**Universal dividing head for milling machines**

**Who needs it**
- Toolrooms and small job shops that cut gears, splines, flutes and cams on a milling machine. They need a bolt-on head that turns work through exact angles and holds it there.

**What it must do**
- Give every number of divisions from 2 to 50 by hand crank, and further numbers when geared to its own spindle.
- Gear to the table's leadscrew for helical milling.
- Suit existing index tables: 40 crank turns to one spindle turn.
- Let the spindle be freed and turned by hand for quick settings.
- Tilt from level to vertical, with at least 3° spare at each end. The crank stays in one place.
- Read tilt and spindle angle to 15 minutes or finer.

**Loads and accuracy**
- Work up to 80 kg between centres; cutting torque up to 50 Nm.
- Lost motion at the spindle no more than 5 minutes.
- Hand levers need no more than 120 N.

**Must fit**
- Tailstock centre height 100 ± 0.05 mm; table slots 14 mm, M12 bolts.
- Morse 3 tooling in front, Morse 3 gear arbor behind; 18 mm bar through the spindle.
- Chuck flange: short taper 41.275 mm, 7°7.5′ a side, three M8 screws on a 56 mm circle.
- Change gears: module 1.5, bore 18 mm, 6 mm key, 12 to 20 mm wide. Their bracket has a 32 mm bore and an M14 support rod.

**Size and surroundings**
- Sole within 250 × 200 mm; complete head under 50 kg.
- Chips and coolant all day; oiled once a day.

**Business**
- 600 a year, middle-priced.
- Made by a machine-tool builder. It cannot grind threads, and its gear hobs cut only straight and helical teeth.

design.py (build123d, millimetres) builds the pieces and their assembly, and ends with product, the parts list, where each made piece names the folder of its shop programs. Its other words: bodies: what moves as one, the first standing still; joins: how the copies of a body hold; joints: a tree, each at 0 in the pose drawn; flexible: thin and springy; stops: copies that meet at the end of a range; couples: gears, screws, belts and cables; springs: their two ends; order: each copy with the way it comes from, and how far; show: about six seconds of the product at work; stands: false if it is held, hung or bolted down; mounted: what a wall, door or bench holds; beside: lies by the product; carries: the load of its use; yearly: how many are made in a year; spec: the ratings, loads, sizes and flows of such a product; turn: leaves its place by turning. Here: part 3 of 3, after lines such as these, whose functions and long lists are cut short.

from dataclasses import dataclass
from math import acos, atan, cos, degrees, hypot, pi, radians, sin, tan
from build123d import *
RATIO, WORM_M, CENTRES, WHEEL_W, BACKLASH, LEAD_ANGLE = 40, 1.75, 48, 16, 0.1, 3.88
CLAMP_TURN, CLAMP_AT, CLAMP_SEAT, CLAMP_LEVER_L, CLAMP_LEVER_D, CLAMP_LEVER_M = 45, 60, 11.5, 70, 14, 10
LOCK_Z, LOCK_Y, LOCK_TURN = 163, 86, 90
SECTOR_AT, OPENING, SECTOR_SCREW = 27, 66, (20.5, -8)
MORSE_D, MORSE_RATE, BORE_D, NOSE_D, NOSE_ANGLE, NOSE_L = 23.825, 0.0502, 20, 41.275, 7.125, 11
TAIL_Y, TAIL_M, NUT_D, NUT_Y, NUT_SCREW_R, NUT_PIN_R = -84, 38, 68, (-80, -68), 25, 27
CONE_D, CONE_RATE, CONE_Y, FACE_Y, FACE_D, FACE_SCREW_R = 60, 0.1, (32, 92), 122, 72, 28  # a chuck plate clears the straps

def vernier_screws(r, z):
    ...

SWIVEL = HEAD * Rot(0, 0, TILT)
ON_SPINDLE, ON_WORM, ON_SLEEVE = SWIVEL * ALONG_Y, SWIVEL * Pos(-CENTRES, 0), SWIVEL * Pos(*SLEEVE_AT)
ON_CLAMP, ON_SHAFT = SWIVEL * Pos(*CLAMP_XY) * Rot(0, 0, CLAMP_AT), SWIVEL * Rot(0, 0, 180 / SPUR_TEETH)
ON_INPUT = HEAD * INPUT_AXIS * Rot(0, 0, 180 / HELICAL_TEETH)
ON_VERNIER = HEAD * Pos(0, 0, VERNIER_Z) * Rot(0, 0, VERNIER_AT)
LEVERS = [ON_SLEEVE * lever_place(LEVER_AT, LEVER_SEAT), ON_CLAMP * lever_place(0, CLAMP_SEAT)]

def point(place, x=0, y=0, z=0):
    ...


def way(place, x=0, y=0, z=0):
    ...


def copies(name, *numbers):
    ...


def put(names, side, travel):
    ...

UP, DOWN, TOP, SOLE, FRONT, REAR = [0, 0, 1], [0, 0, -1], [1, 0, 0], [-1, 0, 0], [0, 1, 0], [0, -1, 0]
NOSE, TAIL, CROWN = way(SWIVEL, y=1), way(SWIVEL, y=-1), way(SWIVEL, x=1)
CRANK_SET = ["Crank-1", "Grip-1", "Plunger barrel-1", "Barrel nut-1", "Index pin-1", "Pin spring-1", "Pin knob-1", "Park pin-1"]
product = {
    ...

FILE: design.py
    "order": [
        {"group": "worm unit", "steps": [
            {"put": ["Eccentric sleeve-1"]}, put("Worm-1", UP, 195), put("Worm thrust nut-1", DOWN, 25), put("Worm nut-1", DOWN, 25), put("Key-1", CROWN, 10)]},
        {"group": "spindle unit", "steps": [{"put": ["Spindle-1"]}, put("Thrust ring-1", TAIL, 195), put(["Ring screw-1", "Ring screw tip-1"], CROWN, 15), put("Wheel key-1", CROWN, 15)]},
        {"group": "shaft unit", "steps": [{"put": ["Crank shaft-1"]}, put("Key-2", way(ON_SHAFT, x=1), 10), put("Spur gear-2", DOWN, 30)]},
        {"group": "head", "steps": [
            {"put": ["Swivel body-1"]}, put("Cone bush-1", NOSE, 70), put(copies("Oiler", 1, 3), CROWN, 20), put("Oiler-2", DOWN, 10),
            put("@worm unit", DOWN, 200), put(copies("Stop washer", 1, 2), DOWN, 40), put("Hold screw-1", DOWN, 40), put("Worm lock-1", DOWN, 60), put("Clamp pillar-1", UP, 170),
            {"put": ["Clamp collar-1"], "path": [way(SWIVEL, x=11, y=-10), [0, 0, 140]]},
            {"put": ["Worm wheel-1"], "path": [way(SWIVEL, x=20), [0, 0, 140]]}, put("@spindle unit", NOSE, 190), put("Set screw-1", UP, 80),
            put("Thrust nut-1", TAIL, 35), put("Rear nut-1", TAIL, 35), put(copies("Nut screw", 1, 2, 3), TAIL, 30),
            put("Graduated ring-1", NOSE, 40), put("Set screw-2", CROWN, 15), put("Clamp washer-1", DOWN, 20), put("Clamp screw-1", DOWN, 130),
            *[put(name, way(at, z=1), 14) for at, names in zip(LEVERS, (("Lever-1", "Ball knob-1"), ("Clamp lever-1", "Ball knob-2"))) for name in names],
            put("Mesh stop-1", DOWN, 30), put("Stop screw-1", DOWN, 40),
            put("Bearing plate-1", UP, 30), put(copies("Countersunk screw", 1, 2, 3), UP, 25),
            put("Spur gear-1", UP, 25), put("Worm circlip-1", UP, 10), put("@shaft unit", UP, 30)]},
        {"group": "input unit", "steps": [{"put": ["Input shaft-1"]}, put("Key-5", way(ON_INPUT, x=1), 10)]},
        {"group": "sleeve unit", "steps": [{"put": ["Plate sleeve-1"]}, put("Key-4", TOP, 10)]},
        {"group": "cover", "steps": [
            {"put": ["Gear cover-1"]}, put("Input sleeve-1", REAR, 135), put(copies("Oiler", 4, 5, 6, 7), TOP, 10),
            put("@sleeve unit", UP, 60), put("Helical gear-1", DOWN, 50), put("Gear circlip-1", DOWN, 40),
            {"put": ["Input gear-1"], "path": [[-4, 0, 0], [0, 0, -80]]}, put("@input unit", REAR, 220),
            {"put": ["Input circlip-1"], "path": [[0, 8, 0], [0, 0, -80]]}]},
        {"put": ["Base-1"]}, put(copies("Locating key", 1, 2), SOLE, 10), put(copies("Key screw", 1, 2), SOLE, 25),
        put("@head", TOP, 120), put(["Strap-1", "Vernier strap-1"], TOP, 110), put(copies("Washer", 2, 3, 4, 5), TOP, 20),
        put(copies("Strap bolt", 1, 2, 3, 4), TOP, 60),
        put("Tilt stop pin-1", DOWN, 35), put("Vernier-1", way(ON_VERNIER, x=1), 10),
        *[put(f"Small screw-{k + 1}", way(ON_VERNIER * at, z=1), 10) for k, at in enumerate(vernier_screws(0, 0))],
        put("@cover", UP, 140), put(copies("Cover screw", 1, 2, 3, 4), UP, 100),
        put("Hole plate-1", UP, 70), put(copies("Countersunk screw", 4, 5, 6), UP, 25), put("Plate lock screw-1", FRONT, 20),
        put("Lower sector arm-1", UP, 60), put("Upper sector arm-1", UP, 60), put("Sector washer-1", UP, 10), put("Small screw-3", UP, 15),
        put("Sector spring-1", UP, 50), put("Collar-1", UP, 45), put("Key-3", way(ON_SHAFT, x=1), 10), put("Washer-1", UP, 20), put("Crank nut-1", UP, 20),
        put("Input key-1", way(ON_INPUT, x=1), 10), put("Ribbed spacer-1", REAR, 70), put("Ribbed spacer-2", REAR, 50),
        put("Gear washer-1", REAR, 30), put("Input nut-1", REAR, 30),
        {"group": "knob unit", "steps": [{"put": ["Pin knob-1"]}, put("Park pin-1", REAR, 15)]},
        {"group": "crank", "steps": [
            {"put": ["Crank-1"]}, put(["Grip-1", "Plunger barrel-1"], FRONT, 30), put("Barrel nut-1", REAR, 20),
            put("Pin spring-1", REAR, 50), put("Index pin-1", REAR, 70), put("@knob unit", FRONT, 20)]},  # the pin is turned into the knob
        put("Second hole plate-1", TOP, 200), put("@crank", UP, 30),
    ],
    "show": [{"move": {"clamp": -CLAMP_TURN, "plate lock": -LOCK_TURN}, "seconds": 0.4}, {"move": {"crank": 1800}, "seconds": 2.3, "steady": True},
             {"move": {"sector": OPENING}, "seconds": 0.5}, {"move": {"plate lock": 0}, "seconds": 0.3}, {"move": {"input": 180}, "seconds": 1},
             {"move": {"tilt": -95}, "seconds": 1.4}, {"move": {"clamp": 0}, "seconds": 0.4}],
    "stands": False,
    "mounted": ["Base-1"],
    "beside": CRANK_SET + ["Second hole plate-1"],
    "carries": [{"on": ["Spindle-1"], "newtons": 1000, "way": SOLE}],
    "spec": {
        "grams": 43500,
        "mates": [["Spindle-1", "MT3 socket", point(ON_SPINDLE, z=FACE_Y + NOSE_L), NOSE], ["Spindle-1", "MT3 socket", point(ON_SPINDLE, z=TAIL_Y), TAIL],
                  ["Input shaft-1", "keyed shaft 18"], ["Base-1", "M14"]],  # M14: the quadrant rod
        "work": [{"drive": "crank", "by": "hand", "out": "spindle", "travel": 360 / RATIO}],
        "loads": [{"joint": "spindle", "newton_metres": 60}, {"joint": "clamp", "newtons": 100}],
    },
}
